**Kick-off memo: powered ankle exoskeleton, one pair per wearer**

A university rehabilitation laboratory needs powered ankle exoskeletons for slow assisted steps on a treadmill and for seated ankle exercises. It will take two pairs a year.

**Movement, each ankle**
- Flexion, driven: 14 N m rated, 21 N m peak, 115°/s, at least 15° up and 25° down.
- Sideways tilt, driven: 9 N m rated, 12.5 N m peak, 60°/s. The sole must tilt at least 15° in and 12° out.
- Twist of the shin: unpowered, free for 15° each way. The end of travel must take 15 N m.

The joints must follow the body's own axes. The outer end of the flexion axis lies 13° lower and 4° further back. The tilt axis rises 35 to 40° toward the toes and points 10 to 15° inward.

**Wearer and surroundings**
- Shoe size 43; 75 mm across the ankle bones. Ankle centres lie 100 to 120 mm above the floor, to be matched within 5 mm.
- The device carries no body weight.
- The pair must fit between treadmill rails 480 mm apart, with the ankle centres 216 mm apart and the toes turned out 17°.
- At the ankle, nothing may reach more than 70 mm inward of its centre, or the feet will catch.
- Nothing may stand higher than 520 mm, to leave the knee free.
- Mass: 5.2 kg the pair.

**Supply**
The laboratory's waist box gives 24 V and 160 W, with a current limit that we can set for each motor, and a stop button. After a stop the wearer must still be able to move the ankles. The controller needs true joint angles at switch-on.

**Cost and making**
Material, bought parts and outside work should stay under 7,000 euros a pair. The maker is a small machine shop for research equipment. It can't pay for steel moulds or dies at this volume, and one fitter builds each pair.

The designer's answer:

### Three slanted axes, one chain

The wearer's weight stays in the sole, so the structure carries drive torque and its reactions. The worst regular case is 21 N m of flexion, which must travel from the foot to the shin across the tilt joint. A stumble can add more, so each driven joint gets a solid stop, a hardened 6 mm pin in a slot of its gear sector, which keeps the wearer's load off the teeth at the end of travel.

I put the joints in series: shin shell, twisting column, tilting yoke, foot. The alternative is two push rods behind the heel. With a 60 mm lever they need 350 N each if one takes the whole 21 N m, and about 41 mm of stroke for 40° of flexion. They still need hinges on both slanted axes, and they fill the space that a chair and the other foot use. The chain goes in front of the shin.

The flexion axis is set 13° down and 4° back at its outer end. The tilt axis comes out 37° above the sole and 11° inward.

### Keeping the flexion motor away from the ankle

A 60 W gearmotor of this torque is 97 mm long. On the ankle axis outside the arm, it would make the standing pair more than 500 mm wide, against 480 mm. Inside the ankle it breaks the 70 mm limit. It therefore lies across the front of the yoke, 79 mm from the ankle along the rising arms, where its housing is also the beam that joins the two arms.

Something must carry the torque back. A belt would have to pull 21 N m / 25 mm = 840 N in a room 9 mm wide, too much for a belt of that width. A spur train of module 1.25 does it with 8 mm faces: pinion 12, idlers 20 and 17, sector 40.

The gearhead gives 5.5 N m rated. Through 40/12, less about 12% friction, that is 16.1 N m at the ankle. With the box set to 3 A the gearhead makes 7.2 N m, or 21.1 N m at the ankle. Power suffices at rated torque: 14 N m × 2.0 rad/s = 28 W at the ankle is 32 W at the gearhead's output and, as the gearhead loses about a third, some 48 W from a 60 W motor. Peak torque at that speed would take about 71 W, so it can only be brief. Voltage is the tighter limit: the motor gives 52 V when back-driven at 250°/s, so 24 V allows 250 × 24 / 52 = 115°/s only without load.

A worm drive would save the idlers, but it could lock the ankle after a stop. Planetary gearheads without brakes avoid that lock.

### Tilt: a small motor and a large sector

Driving the tilt shaft directly takes a gearhead for 12.5 N m, heavy and far forward. A 24 mm gearhead for 2 N m with a 14-tooth pinion on a 68-tooth sector gives 9.7 N m, or 9.3 after 4% loss. At 1 A it makes 2.7 N m, which becomes 12.6 N m.

Both pinions run on their own shafts between two bearings. The gearheads' hexagons float in them and pass torque only.

The tilt shaft is the narrow place in the load path. Flexion torque crosses it mostly as bending, at most 21,000 N mm / 170 mm³ = 124 MPa at its 12 mm raceway. Two needle bearings 18 mm apart take about 21 N m / 0.018 m = 1.2 kN each. The shaft is one piece of case-hardened 16MnCr5 with a flange screwed into the nose plate, so no press fit carries that moment.

Above it, the column's head has a window for the harness plug that leaves 7 mm of metal on each side. Its front plate is 13 mm thick. With a 6 mm plate the two strips would see up to 21,000 N mm / 84 mm³ = 250 MPa at peak, which is too much for 6061 under repeated load.

### Twist without a ring round the leg

A closed ring bearing would have to pass over the foot. A bought ball carriage on a curved rail, 90 mm in radius and 70° long, sits in front only. At 20° of twist the 44 mm carriage reaches 34.1° from the middle along the rail's centre line, just inside the rail's 35°.

Two rubber-sleeved posts stop it. A 15 N m twist gives 236 N at its lever of 63.5 mm, and 1.7 N m at the shelf 7 mm above. With 3 kN in its nut, a post's 11 mm shoulder lifts only near 4.8 N m. Light springs bring the carriage back to the middle.

### Holding foot and shin

A bought size 43 sandal serves the cost aim better than a made shoe. A heel frame of 4 mm 5052 sheet is glued and bolted into its cut-back footbed. The inner upright brings in all the flexion torque; the outer one steadies the foot and turns the angle magnet. Rows of holes at 9 mm pitch set the ankle axis at 102, 111 or 120 mm.

The shell is 3.5 mm polypropylene with a felt liner, closed by two webbing straps.

### Making four of each

Volume rules out castings and moulded parts. The yoke, inner arm, pivot block and column head are milled from 6061. Most flat plates are laser cut; parts that bend are 5052, with bend radii of 5 mm or more. The bracket is welded, then faced and drilled, so that weld distortion doesn't reach the rail. The shells are vacuum formed over two shaped blocks, one for each leg, which asks for draft on their raised flats.

Gears are 16MnCr5, hobbed, hardened and ground. Dowel holes for the sectors and the pinion bridge are reamed together with their mates, so the fitter sets no gear by eye. Gear hoods and lead clamps are printed in PA12.

The gearmotors, guide, bearings, angle sensor, screws and sandals are bought. Brushed catalogue motors cost less than strain-wave drives.

### Leads across moving joints

One 9 mm harness runs round the shell, slides through a tie on the bracket and is held fast on the column. A board behind the window shares it out. A back-driven tilt motor can reach an estimated 99 V, so the board's clamps are rated 130 V. Two leads cross the tilt joint in a slack loop between clamps.

Each driven joint has its own sensor: a hollow potentiometer on the tilt axis, a magnet and board at the ankle. Neither needs a homing move.

### Building and reaching things again

The bracket, yoke, pivot block and sandal are built as separate groups. The flexion motor slides into the beam from the outer side and is screwed from the gear side before the train goes in. The inner arm then closes the gears. The tilt shaft enters the pivot block and is kept by a circlip. Then the column is bolted together and the foot screwed to its uprights.

For service, the lid gives access to the ankle sensor, and the junction board comes out backward. The flexion motor comes out only after the gear train is opened, because its screws lie behind the pinion's bearing.

### Check against the brief

- **Flexion torque:** rated met by calculation, 16.1 N m. Peak to be tested: 21.1 N m rests on the assumed friction and leaves almost no margin. Speed: missed under load, as 115°/s is reached only without load. Both drives need a faster motor winding, chosen for full speed at rated torque; it draws more current, so limits and wiring must be checked, and the speed under load tested.
- **Tilt torque:** to be tested; the calculated 9.3 N m rated and 12.6 peak are just as thin. Speed: missed under load too, as 60°/s is reached only without load; the speed under load is to be tested with the new winding.
- **Travel:** met. Flexion 20° up and 30° down; sole 17° in and 15° out; twist 20° each way from the rail's middle.
- **Twist stop, 15 N m:** to be tested. The posts hold by calculation, but the carriage has less than 1° of rail left while the rubber gives.
- **Body axes:** met with the foot flat, at the angles given above. Not shown elsewhere: the tilt axis stays with the shin, while the body's moves with the foot, so at 30° down they lie about 28° apart. The misfit and its forces on the leg must be worked out; if they are too great, the two driven hinges must change places.
- **Shoe size:** met. **Ankle width:** met, 84 mm clear at the bones and about 75 mm between the heel pads below them. **Ankle height:** met, within 4.5 mm.
- **No body weight carried:** met; it goes through the sandal.
- **Rails:** met in the stance given, about 430 mm, which leaves the yoke 25 mm a side to grow for its clutch; with both feet twisted fully outward the toes need about 490 mm. **Inward reach:** met, 63 mm over the upright's screw heads. **Height:** met, about 480 mm at the highest ankle setting.
- **Mass:** missed. The estimate is 5.8 kg against 5.2 kg; the yoke with its drive is the heaviest link. The aluminium parts must lose at least 0.3 kg a leg, plus what the clutches, the stronger gearheads, the larger yoke and the stronger heel frame add, with their stresses worked out again; if they can't, will the laboratory take a heavier pair?
- **Supply:** open until the controller has a cap. The motor ratings add up to 2 × (60 + 20) = 160 W, but all four motors at their current limits could ask 8 A × 24 V = 192 W, and more with faster windings. The controller must therefore lower all four limits together before the motors draw more than 6.5 A × 24 V = 156 W. Four peaks at full speed can't be had at once.
- **Moving the ankles after a stop:** to be tested.
- **True angles at switch-on:** met. The tilt sensor uses only 0.7 V of its 5 V span, which costs resolution.
- **Cost:** not costed; quotes for material, bought parts and outside work must be added up against the 7,000 euros. The bought sandal, brushed motors and absence of steel moulds serve it.

Three more weak spots stay open. The drives have no clutch, so the motors' inertia in a stumble can exceed the gearheads' peaks. A broken gearhead could lock the ankle, so each needs a slip clutch at its output that lets go below that peak. Flexion uses 7.2 N m of 8.1 and tilt 2.7 of 2.8, too close for a clutch that scatters by some 10% each way, so both gearheads must be stronger. The flexion motor leaves only 3 mm free in its beam, so the yoke must grow outward to take the clutch; all this adds mass. The heel frame is estimated at 86 MPa at peak flexion against a yield of 193, so a stumble much above 45 N m could bend it, and beside the welded mounts the yield falls to about 90. It needs thicker sheet or ribs, sized for a stumble with the welds counted. The tilt teeth are open, and fingers must stay clear. A printed guard must cover them through the whole tilt; its shape has to be worked out so that it clears the pinion bridge and the slack leads.

None of these changes is in the model that follows yet. The tooth guard, the clutches, the stronger gearheads, the larger yoke, the new windings, the stronger heel frame and the current cap hold up its release, as do the sums owed on axes and cost; so does the mass, until the parts are light enough or the laboratory takes a heavier pair.

design.py (build123d, millimetres) builds the pieces and their assembly, and ends with product, the parts list, where each made piece names the folder of its shop programs. Its other words: bodies: what moves as one, the first standing still; joins: how the copies of a body hold; joints: a tree, each at 0 in the pose drawn; stops: copies that meet at the end of a range; couples: gears, screws, belts and cables; springs: their two ends; cables: drawn only; order: each copy with the way it comes from, and how far; show: about six seconds of the product at work; stands: false if it is held, hung or bolted down; mounted: what a wall, door or bench holds; yearly: how many are made in a year; spec: the ratings, loads, sizes and flows of such a product; drives: what moves each axis; tolerances: datums, sizes and fits that matter, by piece. Part 1 of 4:

FILE: design.py
"""Powered ankle exoskeleton, a mirrored pair.

Each leg is a chain: shin shell with curved rail, column (passive rotation about the shin), yoke (driven tilt about
the subtalar axis) and foot frame on a sandal (driven flexion about the talocrural axis). Sizes are those of the
wearer's left leg, with +x outward, -y forward and +z up; hand = -1 gives the piece of the right leg.
"""

import functools
from collections import namedtuple
from math import acos, asin, atan2, copysign, cos, degrees, hypot, pi, radians, sin, sqrt, tan

from build123d import *


# ---------------------------------------------------------------- axes and pose
STANCE, TOE_OUT, ANKLE_Z = 108, 17, 102  # ankle centre from the middle plane and from the floor
FLEX_YAW, FLEX_DROOP = 4, 13  # the flexion axis' outer end lies further back, and lower
YOKE_RISE = 35  # the arms above the sole
TILT_X, TILT_Z, TILT_SKEW = 7.5, -8, 20  # the tilt axis in the yoke
TILT_POSE, TILT_RISE = 5, 40  # the tilt axis rises so far in the column
TURN_POSE = 3
TURN_RANGE, INVERSION, EVERSION, DORSIFLEX, PLANTARFLEX = 20, 22, 20, 20, 30  # about the slanted hinges: the sole rolls 17 in and 15 out
RATINGS = {"tilt": dict(rated=9, peak=12.5, speed=60), "flexion": dict(rated=14, peak=21, speed=115)}  # N m and degrees a second
OVERTRAVEL = 2  # from the controller's limits to the steel stops of the driven joints

# ---------------------------------------------------------------- screws and holes
PITCH = {2: 0.4, 2.5: 0.45, 3: 0.5, 4: 0.7, 5: 0.8}
CLEAR = {2: 2.4, 2.5: 2.9, 3: 3.4, 4: 4.5}
CAP_HEAD = {2: (3.8, 1.5), 2.5: (4.5, 2), 3: (5.5, 2.5), 4: (7, 3)}  # ISO 4762: head, key
BUTTON_HEAD = {2.5: (4.7, 1.4, 1.5), 3: (5.7, 1.65, 2), 4: (7.6, 2.2, 2.5), 5: (9.5, 2.75, 3)}  # ISO 7380: head, height, key
SUNK_HEAD = {2.5: (5.6, 1.5), 3: (6.72, 2), 4: (8.96, 2.5)}  # ISO 10642: head, key
WASHER = {3: (3.2, 7, 0.5), 4: (4.3, 9, 0.8)}  # ISO 7089
WIDE_WASHER = {3: (3.2, 9, 0.8), 5: (5.3, 15, 1.2)}  # ISO 7093
NUT_FLATS, NUT_H = 7, 3.2  # ISO 4032 M4
STUD_HOLE, STUD_L = 4, 12  # M4 self-clinching stud
LEAD_IN = 0.4
RACE_FIT, DOWEL_FIT, PRESS, SLIP = 0.015, 0.02, 0.04, 0.03  # the interference of a bearing, an m6 dowel and a plain pin, and the play of a sliding one
THREAD_DEPTH = 5.5  # of blind M2.5 and M3 holes; every screw without a lock nut is set with medium thread lock

# ---------------------------------------------------------------- shin shell (shin frame: z is the rotation axis)
SHELL_WALL, SHELL_FULLNESS, SHELL_WIDEST_Y = 3.5, 2.4, 10
SHELL_ROWS = [(190, -56, 26, -46), (215, -65, 32, -48), (247, -72, 37, -51), (281, -75, 40, -53), (314, -75, 41, -54), (345, -72, 39, -54), (385, -65, 34, -53)]  # z, inner side, outer side, front
SHELL_BOTTOM, SHELL_TOP, SHELL_TOP_SLOPE, SHELL_REAR, SHELL_CORNER = 201, 367, 5, 3, 20
BOSS_Y, BOSS_EDGE, FORM_DRAFT, LAND_SLOPE = -59, 1, 2, 0.9
BOSS_ROWS = [(0, -25, 24, 219, 281, 12), (48, -49, 28, 205, 307, 24)]  # depth, inner side, outer side, bottom, top, corner
STRAP_Z = {"upper": 331, "lower": 234}
PAD_Y, PAD_SPLAY, PAD_RISE, PAD_D = {-1: -19, 1: -11}, {-1: 16, 1: 9}, {-1: 3, 1: 1.5}, 20  # flats for the strap screws, on the inner and the outer side
LINER_T, LINER_REAR, LINER_Z = 3, -5, (206, 354)  # it covers the heads of the strap screws
BACKING_W, BACKING_H, BACKING_T = 36, 42, 5
WEB_W, WEB_T = 25, 1.5
TAB_FLAT, TAB_R, TAB_WRAP, TAB_END = 24, 44, 52, 12
CALF_BACK = {"upper": 68, "lower": 58}
CALF_R, FLAP_R, FLAP_TURN, FLAP_L, FLAP_SLANT = 38, 16, 62, {"upper": 9, "lower": 19}, {"upper": 8, "lower": 18}
CONNECTOR_D, CONNECTOR_WAIST, CONNECTOR_L, KEEPER_FOOT = 15, 12, 46, 10

# ---------------------------------------------------------------- bracket and guide
SHELF_TOP, SHELF_T = 225, 6
BACK_W, BACK_H, BACK_T = 42, 50, 6
BRACKET_SCREWS = [(x, z) for x in (-12, 12) for z in (238, 265)]
GUSSET_L, GUSSET_H, GUSSET_T, GUSSET_FAN, GUSSET_LAND, GUSSET_TOE = 30, 46, 5, 30, 4, 1.5
RAIL_R, RAIL_W, RAIL_H, RAIL_HALF = 90, 12, 11, 35
RAIL_SCREWS = (-31, -11, 11, 31)
RAIL_THREAD = 7
CARRIAGE_L, CARRIAGE_W, CARRIAGE_H, GUIDE_H = 44, 39, 15, 18
CARRIAGE_SCREWS = [(x, -RAIL_R + y) for x in (-9, 9) for y in (-16, 16)]
BUFFER_R, BUFFER_D, BUFFER_H = 67, 11, 8
POST_SHOULDER, POST_SEAT_D, POST_NECK, POST_HEAD_H = (11, 2), 7, (5, 7), 3  # the nut draws a post's shoulder against the shelf; its neck takes a spring's hook
POST_STUD, POST_THREAD, POST_KEY = 13.5, 9, (3.05, 2.5)  # M4, and a socket to hold it by
SPRING_D, SPRING_WIRE, SPRING_COILS, SPRING_FREE, SPRING_Z = 6, 0.4, 20, 16, 205.5  # two light springs draw the carriage to the rail's middle
RAIL_TOP = SHELF_TOP - SHELF_T
BACK_FRONT = BOSS_Y - BACK_T

# ---------------------------------------------------------------- column (column frame; block frame: -y along the tilt axis)
HEAD_W, SIDE_T = 32, 6
HEAD_TOP = RAIL_TOP - GUIDE_H
HEAD_FRONT, HEAD_PLATE_T, HEAD_BOTTOM, HEAD_SLAB = -102, 13, 151, 15  # the front plate is thick, to take the flexion drive's reaction past the window
LIP_FRONT, LIP_T = -111, 6
LUG_Y, LUG_TOP = (-69.5, -62), 215  # meets the buffers
SPRING_GROOVE, SPRING_PIN, SPRING_PIN_Y = (7, 5.5), (2.5, 16), -64.2  # the springs hook on a pin across a groove in the lug
HEAD_WINDOW = (18, 30, 171, 4.5)  # width, height, middle, corner
COLUMN_BOLTS = [(-97.5, 191), (-97.5, 160)]
SIDE_REAR, SIDE_BLEND = -72, 20
SIDE_TIE, LEAD_TIE_ROOM = (-97, 141), (8.8, 7.8)
LEAD_D = {"flexion": 4, "tilt": 3, "sensor": 2}
CLAMP_SIZE, CLAMP_GROOVES = (20, 7, 6), {"flexion": (5.5, 4.2, 3.4), "sensor": (-5.2, 4.4, 1.6)}  # middle, width and depth: a groove is shallower than its leads are thick
COLUMN_CLAMP = (-85.5, 137)  # inside the outer side plate
SADDLE_SIZE, SADDLE_FOOT, SADDLE_WAY, TIE_SQUEEZE = (8, 7, 6), (10, 2), (3, 4.3), 0.4  # its foot (reach, thickness) is screwed to the column's lip, behind the harness that is tied to it
BLOCK_FRONT, BLOCK_REAR, BLOCK_TOP, BLOCK_BOTTOM, EAR_T, EAR_R = -170, -140, 37, -14, 5, 13
BLOCK_WINDOW = (18, 17, 21, 4.5)
BLOCK_SCREWS = [(-164, 32), (-151, 32), (-164, 7.5), (-154.5, 1.5)]
TILT_SENSOR, TILT_SENSOR_LUGS, SENSOR_PILOT = (20, 26, 2.7), [(-12.5, -9), (12.5, -9)], (23, 0.8)  # bore, outside, height; its pilot centres it in the block
ROTOR_PLAY, ROTOR_PIN_R, ROTOR_PIN_D, ROTOR_SLOT = 0.2, 12.5, 3, (5, 3.05)  # the rotor floats on the shaft, and its pointed pin finds a radial slot in the sector
FRONT_BEARING, REAR_BEARING = (10, 14, 10), (12, 16, 10)  # HK1010 and HK1210, greased: bore, outside, width
FRONT_THRUST, REAR_THRUST, END_SHIM = (10.1, 18, 1), (14, 20, 1), (10.1, 16, 0.5)  # they take the yoke's pull and push, and shut the needles in
CIRCLIP, CIRCLIP_GROOVE, END_PLAY = (9.6, 13.2, 1), 1.1, 0.2  # DIN 471 for a shaft of 10
TILT_PIN_D, TILT_PIN_R, TILT_PIN_L, TILT_PIN_BOSS_D, SLOT_PLAY = 6, 25, 14, 13, 0.2  # the stop pin stands in a boss that reaches up to the sector
BOARD_W, BOARD_Z, BOARD_T, BOARD_GAP = 31, (150, 185.5), 1.6, 4
BOARD_SCREWS = [(x, z) for x in (-12.5, 12.5) for z in (154.5, 182.5)]
SOCKET_Z, SOCKET_SIZE, SOCKET_WALL, PLUG_HOOD = 174, (15.9, 6, 9.1), 0.7, (17, 11, 13)  # Nano-Fit 2.5, 2 x 6, which passes the window
LATCH_W, LATCH_T, LATCH_Z, CATCH_Z, CATCH_H = 4, 1, (5, 20), (6.6, 8.6), 0.6  # the plug's latch and its catch on the socket
LEAD_SOCKET_Z = {"tilt": 154.8, "yoke": 162.6, "sensor": 181}  # JST XH and SH, on the back of the board
HARNESS_D = 9
TIE_W, TIE_T, TIE_ROOM, TIE_HOLE = 2.5, 1, (10.4, 15.5), 3.5
EAR_FRONT = BLOCK_REAR - EAR_T
BOARD_Y = HEAD_FRONT + HEAD_PLATE_T + BOARD_GAP
SADDLE_Z = HEAD_TOP - LIP_T / 2 - SADDLE_FOOT[0]
HARNESS_Y = LIP_FRONT - SADDLE_SIZE[2] - (HARNESS_D - TIE_SQUEEZE) / 2
PLUG_FRONT = HARNESS_Y - PLUG_HOOD[2] / 2

# ---------------------------------------------------------------- tilt drive (nose frame: on the yoke, -y along the tilt axis)
TILT_MODULE, TILT_PINION_Z, TILT_SECTOR_Z, TILT_SHIFT, BACKLASH = 1, 14, 68, 0.3, 0.06
TILT_CENTRES = TILT_MODULE * (TILT_PINION_Z + TILT_SECTOR_Z) / 2
TILT_MOTOR_AT = 19  # above the outward direction
TILT_MOTOR_D, TILT_MOTOR_L, TILT_MOTOR_PCD, TILT_MOTOR_PILOT, TILT_MOTOR_NOSE, MOTOR_SHAFT_D = 24, 63, 19, 9, 2, 6  # the face of a 24 mm gearhead, 4 x M2.5
TILT_HEX, TILT_HEX_L, TILT_HEX_PLAY = 5, 7, 0.08  # the gearhead's hexagon floats in the pinion, and passes it torque only
NEEDLE = (8, 12, 8)  # HK0808, under the tilt pinion's hub and in the idlers
TILT_PINION_FACE, HUB_ROOT, PINION_PLAY = 5.6, 0.5, 0.15  # the play at each end
PINION_BUSH, PINION_BUSH_FLANGE = (6, 8, 5), (12, 1)  # carries the pinion behind its teeth
BRIDGE_T, BRIDGE_R, BRIDGE_SPAN, BRIDGE_FOOT, BRIDGE_CORNER = 4, 7, 15.5, (22, 10), 3  # the bush's plate, on a pillar above the pinion
BRIDGE_DOWEL, BRIDGE_DOWEL_X = (3, 10), 7.5
EAR_BOSS_D, EAR_BOSS_H, MOTOR_SCREW_ROOM = 20, 5.2, 4.8  # houses the pinion's bearing
FACET_Y, NOSE_T, SECTOR_T = -118, 11, 5
NOSE_SIDES, NOSE_BOTTOM, NOSE_CORNER, SKIRT_Z, SKIRT_T = (-26, 26), -30, 7, -17, 6  # below the yoke the plate is thinner
NOSE_EAR, NOSE_EAR_R, NOSE_EAR_T = (39, -1), 6, 2
NOSE_SCREWS, NOSE_SCREW_ROOM = [(-20.5, -3.5), (-20.5, 18), (20.5, -3.5), (16, 18)], (7.5, 5)
SECTOR_SCREWS, SECTOR_DOWEL, SECTOR_DOWEL_L = [(-10, -22), (10, -22), (4, 19.5)], (0, -20.5), 14
SECTOR_TEETH, SECTOR_RIM = (-13, 9), 31  # the gaps at which the teeth end
COLLAR_D, SHAFT_ROOT, SHAFT_TAPER, SHAFT_TIP = 17, 1, 4, 3  # the collar centres the sector
SHAFT_FLANGE, FLANGE_PCD, FLANGE_SCREWS, FLANGE_RELIEF = (31, 5), 24, 6, 14  # the shaft's flange is let into the nose plate and screwed to it from behind
NOSE_FRONT = FACET_Y - NOSE_T
SECTOR_FRONT = NOSE_FRONT - SECTOR_T

# ---------------------------------------------------------------- yoke (yoke frame: x along the flexion axis, -y along the arms)
YOKE_H, ARM_FACE, ARM_WALL, GEAR_ROOM = 32, -58, 4, 9
BEAM_REAR, ARCH_ROUND, ARCH_CORNER, WALL_ROOT = -64, 12, 5, 10
WALL_ROUND, WALL_ROUND_END, ANKLE_PAD_T, ANKLE_PAD_FRONT = 3, -36, 2, -42  # the gear wall is rounded and padded beside the ankle bone
OUTER_ARM, OUTER_FRONT, FACET_END, LID_T = (47.5, 66.5), -101, 49, 2
FORK_GAP, FORK_END, ROUND_END = 7, -19, -36
FLEX_MODULE, FLEX_PINION_Z, IDLER_Z, FLEX_SECTOR_Z, FLEX_SHIFT, FLEX_FACE = 1.25, 12, {"rear": 17, "front": 20}, 40, 0.3, 8  # all teeth run in lithium EP2 grease
FLEX_MOTOR_D, FLEX_MOTOR_L, FLEX_MOTOR_PCD, FLEX_MOTOR_PILOT, FLEX_MOTOR_BORE, FLEX_MOTOR_WEB = 26, 97, 19, 11, 26.5, 5
FLEX_SHAFT_D, HEX_FLATS, HEX_L, HEX_PLAY = 8, 7, 8, 0.05  # the gearhead's hexagon floats in the pinion, and passes it torque only
PINION_BEARING, HUB_BEARING, FLANGE_T = (8, 16, 5, 10.6), (12, 24, 6, 15.8), 1.1  # F688 and 6901: bore, outside, width, inner ring
ARM_BUSH, ARM_BUSH_FLANGE, ANKLE_BUSH = (10, 12, 4), (18, 1), (12, 14, 4)  # plain bushes bear the stop's force
BUSH_SCREW_R, BUSH_SCREW_AT = 12, 120  # its washer keeps the flanged bush in
SHIM_T, THRUST_T, PIN_HEAD = 0.5, 0.3, (14, 1)
CAP_D, CAP_T, CAP_PCD, CAP_SEAT = 22.8, 2.5, 15.5, 1
PIVOT_CAP_D, PIVOT_CAP_T, PIVOT_CAP_PCD = 30, 2.5, 22
ACCESS_D = 4  # ways for the driver to the screws inside the yoke
STOP_R, STOP_D, STOP_L, STOP_RIM, STOP_HEEL = 17, 6, 16, 3.2, 4  # a hardened pin through both walls runs in a slot of the sector
HOOD_WALL, HOOD_ROOM, HOOD_TOP, HOOD_LOW_END, HOOD_WIPER = 1.2, 0.75, 22.3, -15, (97, 120)  # guards over the sweep of the sector
HOOD_TONGUE, HOOD_SCREW_Y, HOOD_PEG = (-39, 1.5), -28, (3, 2)
WALL_SCREWS = [(-46, z) for z in (-12.3, 12.3)]
BEAM_POCKET, BEAM_POCKET_FLOOR = [(-10, -95), (-10, -116.5), (12, -117), (28, -116.5), (71, -95)], -6
MOTOR_WAY, MOTOR_WAY_FLOOR = [(48, -85), (48, -106), (63.5, -98.5), (63.5, -85)], 0  # a sill keeps water from the motor
COVER, COVER_T, COVER_SCREWS = [(-19, -82, 3), (-19, -115.5, 3), (-6, -120, 8), (26, -120, 8), (66.5, -100, 2), (66.5, -82, 2)], 1.5, [(-14.5, -98), (40, -91.5)]
GROMMET_AT, GROMMET, GROMMET_LIP = (-2, -105), (8, 11, 15), 1.5  # bore, groove, outside
YOKE_CLAMP, DRAIN, DRAIN_D, GREASE_HOLE, GREASE_HOLE_D = (20, -105.8), (55, -99), 2.5, (-50, -87), 2
ARM_POCKET, ARM_POCKET_R, LEAD_WAY, LEAD_WAY_FRONT = ((-58, -23), 18, 52), 4.5, (7, 61.5), -98
LEAD_BUSH = (LEAD_D["sensor"], OUTER_ARM[1] - LEAD_WAY[1] + 0.5, 7)  # squeezed by the lid
LEAD_X = (OUTER_ARM[1] + LEAD_WAY[1]) / 2
SENSOR_D, SENSOR_T, SENSOR_X, SENSOR_ROOM, SENSOR_SCREW_R, MAGNET = 25, 1.6, 61.5, 15, 10.2, (6, 2.5)
LID_SCREWS = [(-96, -11.5), (-63, 11.5), (-63, -11.5), (-15, 12), (-15, -12)]
ARM_BACK = ARM_FACE + ARM_WALL + GEAR_ROOM
WALL_BACK = ARM_BACK + ARM_WALL
GEAR_X = ARM_FACE + ARM_WALL + SHIM_T
FORK_X = OUTER_ARM[0] + ARM_WALL
HUB_END = ARM_BACK + HUB_BEARING[2]
FLEX_MOTOR_X = HUB_END + SHIM_T + FLEX_MOTOR_WEB
IDLER_Y = [-FLEX_MODULE * (FLEX_SECTOR_Z + IDLER_Z["rear"]) / 2, -FLEX_MODULE * (FLEX_SECTOR_Z + 2 * IDLER_Z["rear"] + IDLER_Z["front"]) / 2]
FLEX_MOTOR_Y = IDLER_Y[1] - round(FLEX_MODULE * ((IDLER_Z["front"] + FLEX_PINION_Z) / 2 + FLEX_SHIFT), 1)

# ---------------------------------------------------------------- foot (foot frame: on the floor under the ankle)
UPRIGHT_T, UPRIGHT_BEND_R, UPRIGHT_KINK, UPRIGHT_HEAD_R, UPRIGHT_CORNER = 6, 10, 19, 13, 4
UPRIGHT_FOOT = {"inner": [(10, 24), (-48, 24), (-27, 47)], "outer": [(8, 26), (-32, 26), (-24, 50)]}  # y, z
UPRIGHT_ROWS = {"inner": [(y, z) for y in (2, -15) for z in (33, 42, 51, 60, 69)], "outer": [(y, z) for y in (0, -15) for z in (33, 42, 51)]}
UPRIGHT_SCREWS = {"inner": [(2, 33), (2, 51), (-15, 33), (-15, 69)], "outer": [(0, 33), (0, 51), (-15, 42)]}
MOUNT_T, MOUNT_EDGE = 4, 6  # plates on the heel frame, tapped together with its walls; their rows raise the ankle's axis by 9 or 18
MOUNT_ROWS = {"inner": UPRIGHT_ROWS["inner"], "outer": [(y, z) for y in (0, -15) for z in (33, 42, 51, 60)]}
LAP_T, LAP_R, LAP_BOLT_R, LAP_SCREW_AT, LAP_DOWEL_AT, LAP_DOWEL_D = 4, 15.5, 9, (0, 180), (60, 120, 240, 300), 4
FLEX_SECTOR_TEETH, LAP_ROOT = 7, 0.5
FLEX_SECTOR_AT = YOKE_RISE + (PLANTARFLEX - DORSIFLEX) / 2
FRAME_T, FRAME_BEND_R, FRAME_Y, FRAME_Z = 4, 5, (-97, 20), 15.5
WALL_SPLAY = {"inner": -4, "outer": 7}  # the walls open toward the forefoot
WALL_TOP = {"inner": [(-97, 44, 12), (-86, 80, 6), (-66, 79, 4), (-55, 65, 3), (-31, 86, 8), (20, 84, 3)], "outer": [(-97, 36, 12), (-52, 60, 12), (-32, 76, 8), (20, 68, 3)]}  # y, z, corner
WING_LEAD, WING_R, WING_TURN, WING_END, WING_Z = 6, 32, 70, 4, (32, 64)  # two padded wings hold the heel
TONGUES, TONGUE_W, HEEL_TONGUE_W, TONGUE_CORNER, TONGUE_ROOT = (-132, 46), 62, 54, 18, 6  # the drive's torque enters the floor at the tongues' roots
SOLE_STUDS = [(x, y) for x in (-21, 15) for y in (-112, -45, 22)]
SOLE_OUTLINE = [(-5, 60), (-32, 52), (-45, 25), (-47, -20), (-48, -65), (-56, -110), (-62, -155), (-61, -192), (-52, -212), (-32, -222), (-4, -219), (22, -205), (41, -184), (54, -152), (53, -110), (45, -60), (39, -15), (36, 25), (22, 52)]
SOLE_ROWS = [(0, 6), (4, 2.5), (12, 0), (FRAME_Z + FRAME_T, 1.5)]  # z, inset
TOE_SPRING, TOE_SPRING_FROM, SOLE_NUT_ROOM, SOLE_SEAM = 9, -155, (12, 13), 12
INSOLE_T, INSOLE_INSET, HEEL_PAD_T = 5, 8, 3
VAMP_T, BINDING = 2.5, (5, 1.2)
VAMP_ROWS = [((-52, -100), (49, -100), (-14, -135, 64)), ((-59, -145), (52, -132), (-15, -158, 60)), ((-59, -184), (48, -162), (-13, -182, 54))]  # inner foot, outer foot, crown
FORE_STRAP, FORE_STRAP_Y, FORE_STRAP_T, FORE_STRAP_FALL = [(-30, 61), (-14, 64), (8, 62), (22, 61), (35, 62)], (-180, -148), 4, 6.5
TIP_HOLE_D, TIP_HOLE_PITCH, TIP_HOLE_IN = 4, 8, 7
VENT, VENT_D, VENT_PITCH, VENT_ROWS, VENT_LEAN = (-145, 23.5), 2.8, (4.2, 3.5), 6, -1  # the mesh window on the inner side
PANEL_SEAMS, PANEL_SEAM = (-208, -182, -150, -58, 6), (1.2, 2.2, 5, 16)  # the toe cap and the panels of the sole's side: width, depth, lower and upper end
INSTEP_CROWN, INSTEP_RISE, INSTEP_R, INSTEP_TIP, INSTEP_TIP_AT = (-60, 95), 50, 34, 10, 20
INSTEP_SCREWS = {"inner": 32, "outer": 40}  # below the crown
LOOP_WIRE, LOOP_GAP, LOOP_AT, TAB_RISE, TAB_BEND_R, TAB_REACH = 3, 8, 22, 7, 12, 14

Hole = namedtuple("Hole", "at way d depth kind mouth")


def holes(places, way, d, depth, kind="drill", mouth=0):
    """Holes that enter at places and run along way. kind: drill, flat, ream, bore, tap (through) or blind (tapped); mouth: a 90 degree countersink."""
    return [Hole(Vector(at), Vector(way).normalized(), d, depth, kind, mouth) for at in places]


def core_depth(hole):
    return hole.depth + 2.5 * PITCH[hole.d]


def cut(table):
    """Cuts a table of holes into the part that is being built."""
    up = (Align.CENTER, Align.CENTER, Align.MIN)
    for hole in table:
        with Locations(Plane(hole.at, z_dir=hole.way).location):
            Cylinder(hole.d / 2, hole.depth, align=up, mode=Mode.SUBTRACT)
            if hole.kind == "blind":
                Cylinder((hole.d - PITCH[hole.d]) / 2, core_depth(hole), align=up, mode=Mode.SUBTRACT)
            if hole.mouth:
                Cone(hole.mouth / 2, hole.d / 2, (hole.mouth - hole.d) / 2, align=up, mode=Mode.SUBTRACT)


def polar(r, angle, about=(0, 0)):
    return about[0] + r * cos(radians(angle)), about[1] + r * sin(radians(angle))


def circle_of(pcd, about=(0, 0)):
    return [polar(pcd / 2, 45 + 90 * k, about) for k in range(4)]


def face_of(corners):
    """A face through corners (x, y) or (x, y, radius)."""
    with BuildSketch() as sketch:
        with BuildLine():
            Polyline([c[:2] for c in corners], close=True)
        make_face()
        for corner in corners:
            if len(corner) > 2:
                fillet(sketch.vertices().sort_by_distance((*corner[:2], 0))[0], corner[2])
    face = sketch.face()
    return face if face.normal_at().Z > 0 else -face


def turned(profile):
    """The solid of revolution about z of a profile (radius, z)."""
    with BuildPart() as part:
        revolve(Plane.XZ * face_of(profile), Axis.Z)
    return part.part


def handed(part, hand, about=Plane.YZ):
    return part if hand > 0 else mirror(part, about)


def along(at, way, x=None):
    return Plane(at, x_dir=x, z_dir=way).location


def gear_face(module, teeth, shift=0, first=0):
    """An involute gear of 20 degrees, with a tooth at the angle first."""
    pitch = module * teeth / 2
    base, tip, root = pitch * cos(radians(20)), pitch + module * (1 + shift), pitch - module * (1.25 - shift)
    involute = lambda r: tan(acos(base / r)) - acos(base / r)
    half = lambda r: degrees((module * (pi / 2 + 2 * shift * tan(radians(20))) - BACKLASH) / (2 * pitch) + involute(pitch) - involute(max(r, base)))
    foot, edges = max(base, root), []
    for k in range(teeth):
        middle = first + 360 * k / teeth
        at = lambda r, side: polar(r, middle + side * half(r))
        for side in (-1, 1):
            edges.append(Edge.make_three_point_arc(at(foot, side), at((2 * foot + tip) / 3, side), at(tip, side)))
            if foot > root:
                edges.append(Edge.make_line(at(root, side), at(foot, side)))
        edges.append(Edge.make_three_point_arc(at(tip, -1), polar(tip, middle), at(tip, 1)))
        edges.append(Edge.make_three_point_arc(at(root, 1), polar(root, middle + 180 / teeth), polar(root, middle + 360 / teeth - half(root))))
    return Face(Wire(edges))


def tip_radius(module, teeth, shift=0):
    return module * (teeth / 2 + 1 + shift)


# ================================================================ frames
def frames():
    foot = Pos(STANCE, 0, 0) * Rot(0, 0, TOE_OUT)
    ankle = foot * ANKLE_ON_FOOT
    yoke = ankle * Rot(-YOKE_RISE, 0, 0)
    nose = yoke * NOSE_ON_YOKE
    block = nose * Rot(0, TILT_POSE, 0)
    column = block * Rot(TILT_RISE, 0, 0)
    return dict(foot=foot, ankle=ankle, yoke=yoke, nose=nose, block=block, column=column, shin=column * Rot(0, 0, -TURN_POSE))


def point(frame, *at):
    return (frame * Pos(*at)).position


ANKLE_ON_FOOT = Pos(0, 0, ANKLE_Z) * Rot(0, 0, FLEX_YAW) * Rot(0, FLEX_DROOP, 0)
NOSE_ON_YOKE = Pos(TILT_X, 0, TILT_Z) * Rot(0, 0, -TILT_SKEW)
BLOCK_ON_COLUMN = Rot(-TILT_RISE, 0, 0)
X, Y, Z = Vector(1, 0, 0), Vector(0, 1, 0), Vector(0, 0, 1)


# ================================================================ webbing
# The straps close with hook and pile tape, which is sewn on but not drawn
def strap_run(wheels):
    """The straights of a strap's middle line round wheels (x, y, radius); a positive radius turns left, 0 is an end."""
    run = []
    for (ax, ay, ar), (bx, by, br) in zip(wheels, wheels[1:]):
        way = atan2(by - ay, bx - ax) - asin((br - ar) / hypot(bx - ax, by - ay))
        left = Vector(-sin(way), cos(way))
        run.append((Vector(ax, ay) - left * ar, Vector(bx, by) - left * br, degrees(way)))
    return run


def strap_turns(wheels):
    run = strap_run(wheels)
    return [copysign((copysign(1, w[2]) * (b[2] - a[2])) % 360, w[2]) for a, b, w in zip(run, run[1:], wheels[1:])]


def strap_section(wheels):
    run, turns, edges, ends = strap_run(wheels), strap_turns(wheels), [], []
    for off in (-WEB_T / 2, WEB_T / 2):
        beside = lambda p, way: p + Vector(*polar(off, way + 90))
        edges += [Edge.make_line(beside(a, way), beside(b, way)) for a, b, way in run]
        for a, b, (x, y, r), turn in zip(run, run[1:], wheels[1:], turns):
            edges.append(Edge.make_three_point_arc(beside(a[1], a[2]), polar(off - r, a[2] + turn / 2 + 90, (x, y)), beside(b[0], b[2])))
        ends.append((beside(run[0][0], run[0][2]), beside(run[-1][1], run[-1][2])))
    return Face(Wire(edges + [Edge.make_line(a, b) for a, b in zip(*ends)]))


def make_strap(wheels, screwed=True, slant=0):
    """Webbing along z = 0. A screwed strap starts with a round end about its screw hole; slant cuts the other end obliquely."""
    run = strap_run(wheels)
    with BuildPart() as strap:
        extrude(strap_section(wheels), WEB_W / 2, both=True)
        if screwed:
            way = Vector(*polar(1, run[0][2]))
            screw = Plane(run[0][0] + way * WEB_W / 2, x_dir=way, z_dir=way.cross(Z))
            with BuildSketch(screw):
                Rectangle(WEB_W, WEB_W + 2, align=(Align.MAX, Align.CENTER))
                Circle(WEB_W / 2, mode=Mode.SUBTRACT)
                Circle(CLEAR[4] / 2)
            extrude(amount=WEB_T / 2 + 0.1, both=True, mode=Mode.SUBTRACT)
        if slant:
            way = Vector(*polar(1, run[-1][2]))
            end = Plane(run[-1][1], x_dir=way, z_dir=way.cross(Z))
            extrude(end * face_of([(0, WEB_W / 2), (-slant, -WEB_W / 2), (0, -WEB_W / 2)]), WEB_T / 2 + 0.1, both=True, mode=Mode.SUBTRACT)
    return strap.part


# ================================================================ shin shell
def shell_row(z):
    a, b = next((a, b) for a, b in zip(SHELL_ROWS, SHELL_ROWS[1:]) if z <= b[0])
    return [u + (v - u) * (z - a[0]) / (b[0] - a[0]) for u, v in zip(a, b)]


def shell_section(z, inner, outer, front, inset):
    middle, half, deep, rim = (inner + outer) / 2, (outer - inner) / 2, SHELL_WIDEST_Y - front, []
    for t in (k * pi / 12 for k in range(13)):
        reach = (abs(cos(t)) ** SHELL_FULLNESS + abs(sin(t)) ** SHELL_FULLNESS) ** (-1 / SHELL_FULLNESS)
        out = Vector(copysign(abs(cos(t)) ** (SHELL_FULLNESS - 1), cos(t)) / half, -abs(sin(t)) ** (SHELL_FULLNESS - 1) / deep).normalized()
        rim.append(Vector(middle + half * reach * cos(t), SHELL_WIDEST_Y - deep * reach * sin(t), z) - out * inset)
    return Wire([Edge.make_spline(rim, parameters=list(range(13))), Edge.make_line(rim[-1], rim[0])])


@functools.cache
def shin_body(inset):
    return Solid.make_loft([shell_section(*row, inset) for row in SHELL_ROWS])


def strap_pad(level, side):
    """The flat under a strap screw; z points out of the shell, and side is +1 on the outer side."""
    z, inner, outer, front = shell_row(STRAP_Z[level])
    across = (outer - inner) / 2 * (1 - ((SHELL_WIDEST_Y - PAD_Y[side]) / (SHELL_WIDEST_Y - front)) ** SHELL_FULLNESS) ** (1 / SHELL_FULLNESS)
    out = Vector(side * cos(radians(PAD_SPLAY[side])), -sin(radians(PAD_SPLAY[side])), 0)
    return Plane(Vector((inner + outer) / 2 + side * across, PAD_Y[side], z) + out * PAD_RISE[side], x_dir=Z.cross(out) * side, z_dir=out)


PADS = [strap_pad(level, side) for level in STRAP_Z for side in (-1, 1)]
SHELL_HOLES = holes([(x, BOSS_Y, z) for x, z in BRACKET_SCREWS], Y, CLEAR[4], SHELL_WALL) + [holes([pad.origin], -pad.z_dir, CLEAR[4], SHELL_WALL)[0] for pad in PADS]


def drawn_in(inset, slope):
    """How far the edge of a flat moves in when the flat and its sloping flank are both set in."""
    return inset * (hypot(1, slope) - abs(slope))


def boss(inset, edge):
    front, rear = BOSS_ROWS
    shifts = [way * drawn_in(inset, (b - a) / rear[0]) for way, a, b in zip((1, -1, 1, -1), front[1:], rear[1:])]
    with BuildPart() as part:
        for depth, *sides, corner in BOSS_ROWS:
            inner, outer, bottom, top = (side + shift for side, shift in zip(sides, shifts))
            with BuildSketch(Plane.XZ.offset(-BOSS_Y - depth - inset)):
                with Locations(((inner + outer) / 2, (bottom + top) / 2)):
                    RectangleRounded(outer - inner, top - bottom, corner - 0.75 * inset)
        loft(ruled=True)
        fillet(part.faces().sort_by(Axis.Y)[0].edges(), edge)
    return part.part


def strap_land(pad, inset):
    """A raised flat that runs out to the rear edge with draft, so that the shell leaves its mould."""
    side = copysign(1, pad.z_dir.X)
    with BuildPart() as land:
        for depth in (0, 14):
            with BuildSketch(pad.offset(-inset - depth)):
                with Locations((PAD_D, 0)):
                    flare = LAND_SLOPE * depth - drawn_in(inset, LAND_SLOPE)
                    RectangleRounded(3 * PAD_D + 2 * flare, PAD_D + 2 * flare, 0.4 * PAD_D + flare)
        loft()
        split(bisect_by=Plane(pad.offset(-inset).from_local_coords((PAD_D / 2, 0)), z_dir=(-side * cos(radians(FORM_DRAFT)), sin(radians(FORM_DRAFT)), 0)))
        split(bisect_by=Plane.XZ.offset(1 - SHELL_WIDEST_Y))
    return land.part


@functools.cache
def leg_form(inset):
    """The shape of the shin with its boss and strap flats: the shell's outside, or, less the wall, its mould."""
    with BuildPart() as form:
        add(shin_body(inset))
        add(boss(inset, BOSS_EDGE + SHELL_WALL - inset))
        for pad in PADS:
            add(strap_land(pad, inset))
    return form.part


def shell_trim():
    """The shell's edge as seen from one side, for the inner and the outer half."""
    for side in (-1, 1):
        z, inner, outer, _ = shell_row(SHELL_TOP)
        top = SHELL_TOP + (outer if side > 0 else inner) * tan(radians(SHELL_TOP_SLOPE))
        yield side, face_of([(-90, SHELL_BOTTOM), (SHELL_REAR, SHELL_BOTTOM, SHELL_CORNER), (SHELL_REAR, top + 1, SHELL_CORNER + 6), (-90, top + 1)])


def make_shell(hand):
    corners = {side: Pos(0, (SHELL_BOTTOM + SHELL_TOP) / 2) * Rectangle(60, 220) - edge for side, edge in shell_trim()}
    with BuildPart() as shell:
        add(leg_form(0))
        add(leg_form(SHELL_WALL), mode=Mode.SUBTRACT)
        split(bisect_by=Plane.XY.offset(SHELL_BOTTOM))
        split(bisect_by=Plane.XZ.offset(-SHELL_REAR))
        split(bisect_by=Plane((0, 0, SHELL_TOP), z_dir=(sin(radians(SHELL_TOP_SLOPE)), 0, -cos(radians(SHELL_TOP_SLOPE)))))
        for side, corner in corners.items():
            extrude(Plane.YZ.offset(side * 10) * corner, 100, dir=X * side, mode=Mode.SUBTRACT)
        cut(SHELL_HOLES)
    return handed(shell.part, hand)


def liner_form(inset):
    """The liner follows the shell, and dips into the boss as far as the backing plate."""
    return shin_body(SHELL_WALL + 0.1 + inset) + boss(SHELL_WALL + BACKING_T + inset, BOSS_EDGE + LINER_T - inset)


def make_liner(hand):
    with BuildPart() as liner:
        add(liner_form(0))
        add(liner_form(LINER_T), mode=Mode.SUBTRACT)
        with Locations((0, LINER_REAR, LINER_Z[0])):
            Box(200, 60, LINER_Z[1] - LINER_Z[0], align=(Align.CENTER, Align.MAX, Align.MIN), mode=Mode.INTERSECT)
    return handed(liner.part, hand)


BACKING_Z = sum(z for _, z in BRACKET_SCREWS) / 4
BACKING_HOLES = holes([(x, z - BACKING_Z, BACKING_T) for x, z in BRACKET_SCREWS], -Z, 4, BACKING_T, "tap")


def make_backing_plate():
    with BuildPart() as plate:
        with BuildSketch():
            RectangleRounded(BACKING_W, BACKING_H, 5)
        extrude(amount=BACKING_T)
        cut(BACKING_HOLES)
    return plate.part


def tab_wheels():
    """The short strap on the inner side, from its screw at the origin along +x."""
    return [(-WEB_W / 2, 0, 0), (TAB_FLAT, -TAB_R, -TAB_R), (*polar(TAB_END, -TAB_WRAP, polar(TAB_R, 90 - TAB_WRAP, (TAB_FLAT, -TAB_R))), 0)]


def make_calf_tab():
    return make_strap(tab_wheels())


def tab_place(level):
    pad = strap_pad(level, -1)
    return along(pad.origin + pad.z_dir * WEB_T / 2, Z, pad.x_dir)


def calf_wheels(level):
    """The long strap: from the outer screw round the calf, onto the tab's hooks, and out again as a flap to pull."""
    pad, tab = strap_pad(level, 1), tab_place(level)
    screw, over, back = pad.origin + pad.z_dir * WEB_T / 2, TAB_R + WEB_T, CALF_BACK[level]
    start = screw - pad.x_dir * WEB_W / 2
    bend = screw + pad.x_dir * (back - CALF_R - screw.Y + pad.z_dir.Y * CALF_R) / pad.x_dir.Y - pad.z_dir * CALF_R
    hooks = point(tab, TAB_FLAT, -TAB_R)
    flap = (TAB_FLAT - 2 * WEB_T, WEB_T + FLAP_R)
    tip = point(tab, *polar(FLAP_L[level], 180 - FLAP_TURN, polar(FLAP_R, 270 - FLAP_TURN, flap)))
    curl = point(tab, *flap)
    return [(start.X, start.Y, 0), (bend.X, bend.Y, CALF_R), (hooks.X, hooks.Y, over), (curl.X, curl.Y, -FLAP_R), (tip.X, tip.Y, 0)]


def make_calf_strap(level, hand):
    return handed(make_strap(calf_wheels(level), slant=FLAP_SLANT[level]), hand, Plane.XY)


def keeper_wheels():
    """A loop of webbing on the upper calf strap, round the harness connector's waist."""
    r, small = CONNECTOR_WAIST / 2 + WEB_T / 2, 2.5
    foot = r + small
    return [(-foot - KEEPER_FOOT, WEB_T / 2, 0), (-foot, WEB_T / 2 + small, small), (0, CONNECTOR_WAIST / 2, -r), (foot, WEB_T / 2 + small, small), (foot + KEEPER_FOOT, WEB_T / 2, 0)]


def make_connector_keeper():
    return make_strap(keeper_wheels(), screwed=False)


def keeper_place():
    a, b, way = strap_run(calf_wheels("upper"))[1]
    return along((a + b) / 2 + Vector(*polar(WEB_T / 2, way - 90), STRAP_Z["upper"]), Z, polar(1, way + 180))


# ================================================================ bracket
def on_arc(r, angle, z=0):
    """A place about the rotation axis, by its angle outward from straight ahead."""
    return Vector(*polar(r, angle - 90), z)


BUFFER_AT = TURN_RANGE + degrees(asin((HEAD_W + BUFFER_D) / 2 / BUFFER_R))
SHELF_HOLES = holes([on_arc(RAIL_R, a, SHELF_T) for a in RAIL_SCREWS], -Z, CLEAR[3], SHELF_T, mouth=SUNK_HEAD[3][0] + 0.2) + holes([on_arc(BUFFER_R, s * BUFFER_AT, SHELF_T) for s in (-1, 1)], -Z, CLEAR[4], SHELF_T)


def make_shelf():
    end, buffer = on_arc(RAIL_R + RAIL_W / 2, RAIL_HALF - 1), on_arc(BUFFER_R, BUFFER_AT)
    half = [(end.X, end.Y), (buffer.X + 7, buffer.Y + 6, 5), (buffer.X - 6, buffer.Y + 6, 4), (buffer.X - 13, BOSS_Y, 4)]
    with BuildPart() as shelf:
        with BuildSketch():
            add(face_of(half + [(-c[0], *c[1:]) for c in half[::-1]]))
            with BuildLine():
                ThreePointArc(end, (0, -RAIL_R - RAIL_W / 2), (-end.X, end.Y))
                Line((-end.X, end.Y), end)
            make_face()
        extrude(amount=SHELF_T)
        cut(SHELF_HOLES)
    return shelf.part


BACK_HOLES = holes([(x, 0, z - SHELF_TOP) for x, z in BRACKET_SCREWS], -Y, CLEAR[4], BACK_T)
BACK_BEVEL = BACK_T * tan(radians(GUSSET_FAN))


def make_back_plate():
    with BuildPart() as plate:
        extrude(face_of([(-BACK_W / 2, -BACK_T), (BACK_W / 2, -BACK_T), (BACK_W / 2 - BACK_BEVEL, 0), (BACK_BEVEL - BACK_W / 2, 0)]), BACK_H)
        cut(BACK_HOLES)
    return plate.part


GUSSET_SLOPE = degrees(atan2(GUSSET_H - GUSSET_TOE, GUSSET_L - GUSSET_LAND))
GUSSET_TIE = polar(6.2, 270 - GUSSET_SLOPE, polar(21, -GUSSET_SLOPE, (GUSSET_LAND, GUSSET_H)))
GUSSET_HOLES = holes([(*GUSSET_TIE, GUSSET_T / 2)], -Z, TIE_HOLE, GUSSET_T)


def make_gusset(table=()):
    with BuildPart() as gusset:
        extrude(face_of([(0, 0), (GUSSET_L, 0), (GUSSET_L, GUSSET_TOE), (GUSSET_LAND, GUSSET_H), (0, GUSSET_H)]), GUSSET_T / 2, both=True)
        cut(table)
    return gusset.part


def make_middle_gusset():
    return make_gusset(GUSSET_HOLES)


def gusset_place(side):
    way = on_arc(1, side * GUSSET_FAN)
    heel = Vector(side * (BACK_W / 2 - BACK_BEVEL), BOSS_Y, SHELF_TOP) + Z.cross(way) * side * GUSSET_T / 2 + way * BACK_BEVEL if side else Vector(0, BACK_FRONT, SHELF_TOP)
    return along(heel, way.cross(Z), way)


def rail_section(play=0):
    r, g = RAIL_W / 2 + play, 1.5
    side = [(r, -RAIL_H - play), (r, -8 + play), (r - g, -6.5 + play), (r - g, -4.5 - play), (r, -3 - play), (r, 0)]
    return Plane.YZ * face_of([(-RAIL_R + y, z) for y, z in side] + [(-RAIL_R - y, z) for y, z in side[::-1]])


def make_rail():
    with BuildPart() as rail:
        revolve(Rot(0, 0, -RAIL_HALF) * rail_section(), Axis.Z, 2 * RAIL_HALF)
        cut(holes([on_arc(RAIL_R, a) for a in RAIL_SCREWS], -Z, 3, RAIL_THREAD))
    return rail.part


def make_carriage():
    with BuildPart() as carriage:
        with Locations((0, -RAIL_R, -GUIDE_H)):
            Box(CARRIAGE_L - 14, CARRIAGE_W, CARRIAGE_H, align=(Align.CENTER, Align.CENTER, Align.MIN))
            with Locations((0, 0, 0.5)):
                Box(CARRIAGE_L, CARRIAGE_W - 10, CARRIAGE_H - 1, align=(Align.CENTER, Align.CENTER, Align.MIN))
        with Locations([(0, -RAIL_R + s * CARRIAGE_W / 2, -GUIDE_H + 6) for s in (-1, 1)]):
            Box(CARRIAGE_L, 6, CARRIAGE_H, align=(Align.CENTER, Align.CENTER, Align.MIN), mode=Mode.SUBTRACT)
        revolve(Rot(0, 0, -RAIL_HALF) * rail_section(0.04), Axis.Z, 2 * RAIL_HALF, mode=Mode.SUBTRACT)
        cut(holes([(x, y, -GUIDE_H) for x, y in CARRIAGE_SCREWS], Z, 4, 6))
    return carriage.part


POST_L = POST_SHOULDER[1] + BUFFER_H + POST_NECK[1] + POST_HEAD_H
POST_GROOVE = (POST_NECK[0], POST_SHOULDER[1] + BUFFER_H, POST_NECK[1])  # diameter, start, width
POST_PILOT = holes([(0, 0, POST_L)], -Z, POST_KEY[0], POST_KEY[1] + 0.8)  # with room for the broach's chips


def post_profile():
    """Downward from the shelf's underside: the stud lies above it, the shoulder and the buffer's seat below."""
    shoulder, seat = POST_SHOULDER[0] / 2, POST_SEAT_D / 2
    return [(1.5, -POST_STUD), (2, 0.5 - POST_STUD), (2, 0, 0.2), (shoulder, 0), (shoulder, POST_SHOULDER[1]), (seat, POST_SHOULDER[1], 0.2), (seat, POST_L - LEAD_IN), (seat - LEAD_IN, POST_L)]


def make_buffer_post():
    neck, start, wide = POST_GROOVE
    with BuildPart() as post:
        add(solid_of(post_profile()))
        add(Pos(0, 0, start) * make_ring(neck, POST_SHOULDER[0], wide), mode=Mode.SUBTRACT)
        cut(POST_PILOT)
        hex_socket(POST_KEY[0], POST_L, POST_KEY[1])
    return post.part


def spring_ends(side):
    """From the pin in the column's lug to the neck of a buffer's post; side is +1 on the outer side."""
    pin, post = on_arc(-SPRING_PIN_Y, TURN_POSE, SPRING_Z), on_arc(BUFFER_R, side * BUFFER_AT, SPRING_Z)
    way = (post - pin).normalized()
    return pin + way * SPRING_PIN[0] / 2, post - way * POST_NECK[0] / 2


def spring_length(side):
    start, end = spring_ends(side)
    return (end - start).length


def spring_place(side):
    start, end = spring_ends(side)
    return along(start, end - start, Z)


def make_centring_spring(side):
    return make_ring(SPRING_D - 2 * SPRING_WIRE, SPRING_D, spring_length(side))


# ================================================================ column
HEAD_HOLES = (
    holes([(x, y, HEAD_TOP) for x, y in CARRIAGE_SCREWS if y < HEAD_FRONT], -Z, CLEAR[4], LIP_T)
    + holes([(x, y, HEAD_TOP - HEAD_SLAB) for x, y in CARRIAGE_SCREWS if y > HEAD_FRONT], Z, CLEAR[4], HEAD_SLAB, mouth=SUNK_HEAD[4][0] + 0.2)
    + holes([(HEAD_W / 2, y, z) for y, z in COLUMN_BOLTS], -X, CLEAR[4], HEAD_W)
    + holes([(x, HEAD_FRONT + HEAD_PLATE_T, z) for x, z in BOARD_SCREWS], -Y, 2.5, THREAD_DEPTH, "blind")
    + holes([(0, LIP_FRONT, HEAD_TOP - LIP_T / 2)], Y, 3, THREAD_DEPTH, "blind")
    + holes([(0, SPRING_PIN_Y, LUG_TOP)], -Z, SPRING_PIN[0] - DOWEL_FIT, SPRING_PIN[1] + 0.5, "ream", SPRING_PIN[0] + 2 * LEAD_IN)
)


def make_column_head():
    rear, under = HEAD_FRONT + HEAD_PLATE_T, HEAD_TOP - HEAD_SLAB
    side = [(HEAD_FRONT, HEAD_BOTTOM), (rear, HEAD_BOTTOM), (rear, under), (LUG_Y[1], under), (LUG_Y[1], LUG_TOP), (LUG_Y[0], LUG_TOP), (LUG_Y[0], HEAD_TOP), (LIP_FRONT, HEAD_TOP), (LIP_FRONT, HEAD_TOP - LIP_T), (HEAD_FRONT, HEAD_TOP - LIP_T)]
    with BuildPart() as head:
        extrude(Plane.YZ * face_of(side), HEAD_W / 2, both=True)
        with BuildSketch(Plane.XZ.offset(-rear)):
            with Locations((0, HEAD_WINDOW[2])):
                RectangleRounded(*HEAD_WINDOW[:2], HEAD_WINDOW[3])
        extrude(amount=HEAD_PLATE_T, mode=Mode.SUBTRACT)
        with Locations((0, LUG_Y[1], SPRING_Z)):
            Box(HEAD_W, 2 * SPRING_GROOVE[1], SPRING_GROOVE[0], mode=Mode.SUBTRACT)
        cut(HEAD_HOLES)
    return head.part


def on_column(y, z):
    """A place of the block's frame as the side plate has it."""
    at = point(BLOCK_ON_COLUMN, 0, y, z)
    return at.Y, at.Z


SIDE_HOLES = (
    holes([(*at, SIDE_T / 2) for at in COLUMN_BOLTS + [on_column(*s) for s in BLOCK_SCREWS]], -Z, CLEAR[4], SIDE_T)
    + holes([(*SIDE_TIE, SIDE_T / 2)], -Z, TIE_HOLE, SIDE_T)
    + holes([(*COLUMN_CLAMP, SIDE_T / 2)], -Z, 3, SIDE_T, "tap")  # the key reaches the clamp's screw through the other plate's hole
)


def make_side_plate():
    meets = lambda y_block, y: on_column(y_block, (y - y_block * cos(radians(TILT_RISE))) / sin(radians(TILT_RISE)))
    outline = [(HEAD_FRONT, HEAD_TOP), (*meets(BLOCK_FRONT, HEAD_FRONT), SIDE_BLEND), on_column(BLOCK_FRONT, BLOCK_BOTTOM), on_column(EAR_FRONT, BLOCK_BOTTOM), (*meets(EAR_FRONT, SIDE_REAR), SIDE_BLEND), (SIDE_REAR, HEAD_TOP, 3)]
    with BuildPart() as plate:
        extrude(face_of(outline), SIDE_T / 2, both=True)
        cut(SIDE_HOLES)
    return plate.part

TILT_MOTOR = polar(TILT_CENTRES, TILT_MOTOR_AT)
TILT_PIN = polar(TILT_PIN_R, TILT_MOTOR_AT)
BLOCK_L = BLOCK_REAR - BLOCK_FRONT
EAR_BOSS_Y = BLOCK_REAR + EAR_BOSS_H
PINION_REAR = NOSE_FRONT + (TILT_PINION_FACE - SECTOR_T) / 2
PILLAR, PILLAR_Y = (TILT_MOTOR[0], TILT_MOTOR[1] + BRIDGE_SPAN), PINION_REAR + PINION_PLAY + PINION_BUSH_FLANGE[1]
BRIDGE_DOWELS = [(PILLAR[0] + side * BRIDGE_DOWEL_X, PILLAR[1]) for side in (-1, 1)]
PILLAR_HOLES = (
    holes([(x, PILLAR_Y, z) for x, z in BRIDGE_DOWELS], -Y, BRIDGE_DOWEL[0] - DOWEL_FIT, BRIDGE_DOWEL[1] - BRIDGE_T + 0.5, "ream", BRIDGE_DOWEL[0] + 2 * LEAD_IN)
    + holes([(PILLAR[0], PILLAR_Y, PILLAR[1])], -Y, 4, 9.5, "blind")
)
PILOT_HOLE = holes([(TILT_MOTOR[0], EAR_FRONT, TILT_MOTOR[1])], Y, TILT_MOTOR_PILOT, EAR_T + EAR_BOSS_H, "ream", TILT_MOTOR_PILOT + 2 * LEAD_IN)
EAR_BOSS_HOLES = (
    holes([(TILT_MOTOR[0], EAR_BOSS_Y, TILT_MOTOR[1])], -Y, NEEDLE[1] - 2 * RACE_FIT, NEEDLE[2], "bore", NEEDLE[1] + 2 * LEAD_IN)
    + holes([(x, EAR_BOSS_Y, z) for x, z in circle_of(TILT_MOTOR_PCD, TILT_MOTOR)], -Y, MOTOR_SCREW_ROOM, EAR_BOSS_H, "flat")
    + holes([(TILT_PIN[0], EAR_BOSS_Y, TILT_PIN[1])], -Y, TILT_PIN_D - DOWEL_FIT, EAR_T + EAR_BOSS_H, "ream", TILT_PIN_D + 2 * LEAD_IN)
)
BLOCK_HOLES = (
    holes([(0, BLOCK_REAR, 0)], -Y, SENSOR_PILOT[0], REAR_THRUST[2], "bore", SENSOR_PILOT[0] + LEAD_IN)
    + holes([(0, BLOCK_REAR - REAR_THRUST[2], 0)], -Y, REAR_BEARING[1] - 2 * RACE_FIT, REAR_BEARING[2], "bore", REAR_BEARING[1] + 2 * LEAD_IN)
    + holes([(0, BLOCK_REAR, 0)], -Y, FRONT_BEARING[1] - 2 * RACE_FIT, BLOCK_L, "bore")
    + holes([(0, BLOCK_FRONT, 0)], Y, FRONT_THRUST[1] + 0.5, FRONT_THRUST[2], "flat")
    + holes([(0, BLOCK_FRONT + FRONT_THRUST[2], 0)], Y, FRONT_BEARING[1] - 2 * RACE_FIT, 1, "mouth", FRONT_BEARING[1] + 2 * LEAD_IN)
    + holes([(x, BLOCK_REAR, z) for x, z in circle_of(TILT_MOTOR_PCD, TILT_MOTOR)], -Y, CLEAR[2.5], EAR_T)
    + holes([(x, BLOCK_REAR, z) for x, z in TILT_SENSOR_LUGS], -Y, 3, THREAD_DEPTH, "blind")
    + [hole for side in (-1, 1) for hole in holes([(side * HEAD_W / 2, y, z) for y, z in BLOCK_SCREWS[:3]], -X * side, 4, 8.5, "blind")]
    + [hole for side in (-1, 1) for hole in holes([(side * HEAD_W / 2, y, z) for y, z in BLOCK_SCREWS[3:]], -X * side, 4, 10, "tap")]
)


def hull_of(wheels):
    """What a band encloses that runs counter-clockwise round wheels (x, y, radius)."""
    with BuildSketch() as hull:
        add(face_of([(end.X, end.Y) for flank in strap_run([*wheels, wheels[0]]) for end in flank[:2]]))
        for x, y, r in wheels:
            with Locations((x, y)):
                Circle(r)
    return hull.sketch


def make_pivot_block(hand):
    half, low, high = HEAD_W / 2 + SIDE_T, TILT_MOTOR[1] - EAR_R, PILLAR[1] + BRIDGE_FOOT[1] / 2
    corner = lambda across, up: (PILLAR[0] + across * (BRIDGE_FOOT[0] / 2 - BRIDGE_CORNER), PILLAR[1] + up * (BRIDGE_FOOT[1] / 2 - BRIDGE_CORNER), BRIDGE_CORNER)
    with BuildPart() as block:
        with BuildSketch(Plane.XZ.offset(-BLOCK_REAR)):
            add(face_of([(-half, BLOCK_BOTTOM), (half, BLOCK_BOTTOM), (half, low, 5), (TILT_MOTOR[0], low), (TILT_MOTOR[0], high), (half + 5, high, 6), (half, BLOCK_TOP), (-half, BLOCK_TOP)]))
            add(hull_of([(*TILT_MOTOR, EAR_R), corner(1, 1), corner(-1, 1)]))
        extrude(amount=EAR_T)
        with BuildSketch(Plane.XZ.offset(-PILLAR_Y)):
            with Locations(PILLAR):
                RectangleRounded(*BRIDGE_FOOT, BRIDGE_CORNER)
        extrude(amount=PILLAR_Y - EAR_BOSS_Y)
        with BuildSketch(Plane.XZ.offset(-EAR_BOSS_Y)):
            add(hull_of([(*TILT_PIN, TILT_PIN_BOSS_D / 2), (*TILT_MOTOR, EAR_BOSS_D / 2), corner(1, -1), corner(1, 1), corner(-1, 1)]))
        extrude(amount=EAR_BOSS_H)
        with Locations((0, BLOCK_FRONT, BLOCK_BOTTOM)):
            Box(HEAD_W, BLOCK_L, BLOCK_TOP - BLOCK_BOTTOM, align=(Align.CENTER, Align.MIN, Align.MIN))
        with BuildSketch(Plane.XZ.offset(-BLOCK_REAR)):
            with Locations((0, BLOCK_WINDOW[2])):
                RectangleRounded(*BLOCK_WINDOW[:2], BLOCK_WINDOW[3])
        extrude(amount=BLOCK_L, mode=Mode.SUBTRACT)
        cut(BLOCK_HOLES + PILOT_HOLE + EAR_BOSS_HOLES + PILLAR_HOLES)
    return handed(block.part, hand)


BOARD_H = BOARD_Z[1] - BOARD_Z[0]


def make_junction_board():
    with BuildPart() as board:
        with BuildSketch():
            with Locations((0, BOARD_H / 2)):
                RectangleRounded(BOARD_W, BOARD_H, 1.5)
            with Locations([(x, z - BOARD_Z[0]) for x, z in BOARD_SCREWS]):
                Circle(2.7 / 2, mode=Mode.SUBTRACT)
        extrude(amount=BOARD_T)
    return board.part


SOCKET_MOUTH = (SOCKET_SIZE[0] - 2 * SOCKET_WALL, SOCKET_SIZE[1] - 2 * SOCKET_WALL)
SOCKET_FLOOR, SOCKET_TOP = 2.5, SOCKET_SIZE[1] / 2


def make_harness_socket():
    with BuildPart() as socket:
        Box(*SOCKET_SIZE, align=(Align.CENTER, Align.CENTER, Align.MIN))
        with Locations((0, 0, SOCKET_FLOOR)):
            Box(*SOCKET_MOUTH, SOCKET_SIZE[2], align=(Align.CENTER, Align.CENTER, Align.MIN), mode=Mode.SUBTRACT)
        extrude(Plane.YZ * face_of([(SOCKET_TOP, CATCH_Z[0]), (SOCKET_TOP + CATCH_H, CATCH_Z[0]), (SOCKET_TOP + CATCH_H, CATCH_Z[0] + 0.4), (SOCKET_TOP, CATCH_Z[1])]), LATCH_W / 2, both=True)
    return socket.part


def make_harness_plug():
    """Along z from the board's face; the hood turns the wires upward."""
    reach, under, (tip, root) = BOARD_Y - PLUG_FRONT, SOCKET_TOP + CATCH_H + 0.1, LATCH_Z
    barb = [(under, CATCH_Z[0] - 0.05), (SOCKET_TOP + 0.1, CATCH_Z[0] - 0.05), (SOCKET_TOP + 0.1, CATCH_Z[0] - 0.4), (under, tip)]
    with BuildPart() as plug:
        with Locations((0, 0, SOCKET_FLOOR)):
            Box(SOCKET_MOUTH[0] - 0.08, SOCKET_MOUTH[1] - 0.08, reach - SOCKET_FLOOR, align=(Align.CENTER, Align.CENTER, Align.MIN))
        with Locations((0, 0, reach)):
            Box(*SOCKET_SIZE[:2], reach - SOCKET_SIZE[2], align=(Align.CENTER, Align.CENTER, Align.MAX))
            Box(*PLUG_HOOD, align=(Align.CENTER, Align.CENTER, Align.MAX))
        with Locations((0, PLUG_HOOD[1] / 2, reach - PLUG_HOOD[2] / 2)):
            Box(PLUG_HOOD[0] - 2.4, 5, PLUG_HOOD[2] - 2.4, mode=Mode.SUBTRACT)
        extrude(Plane.YZ * face_of([*barb, (under + LATCH_T, tip), (under + LATCH_T, root), (SOCKET_TOP, root), (SOCKET_TOP, root - 2), (under, root - 2)]), LATCH_W / 2, both=True)
    return plug.part
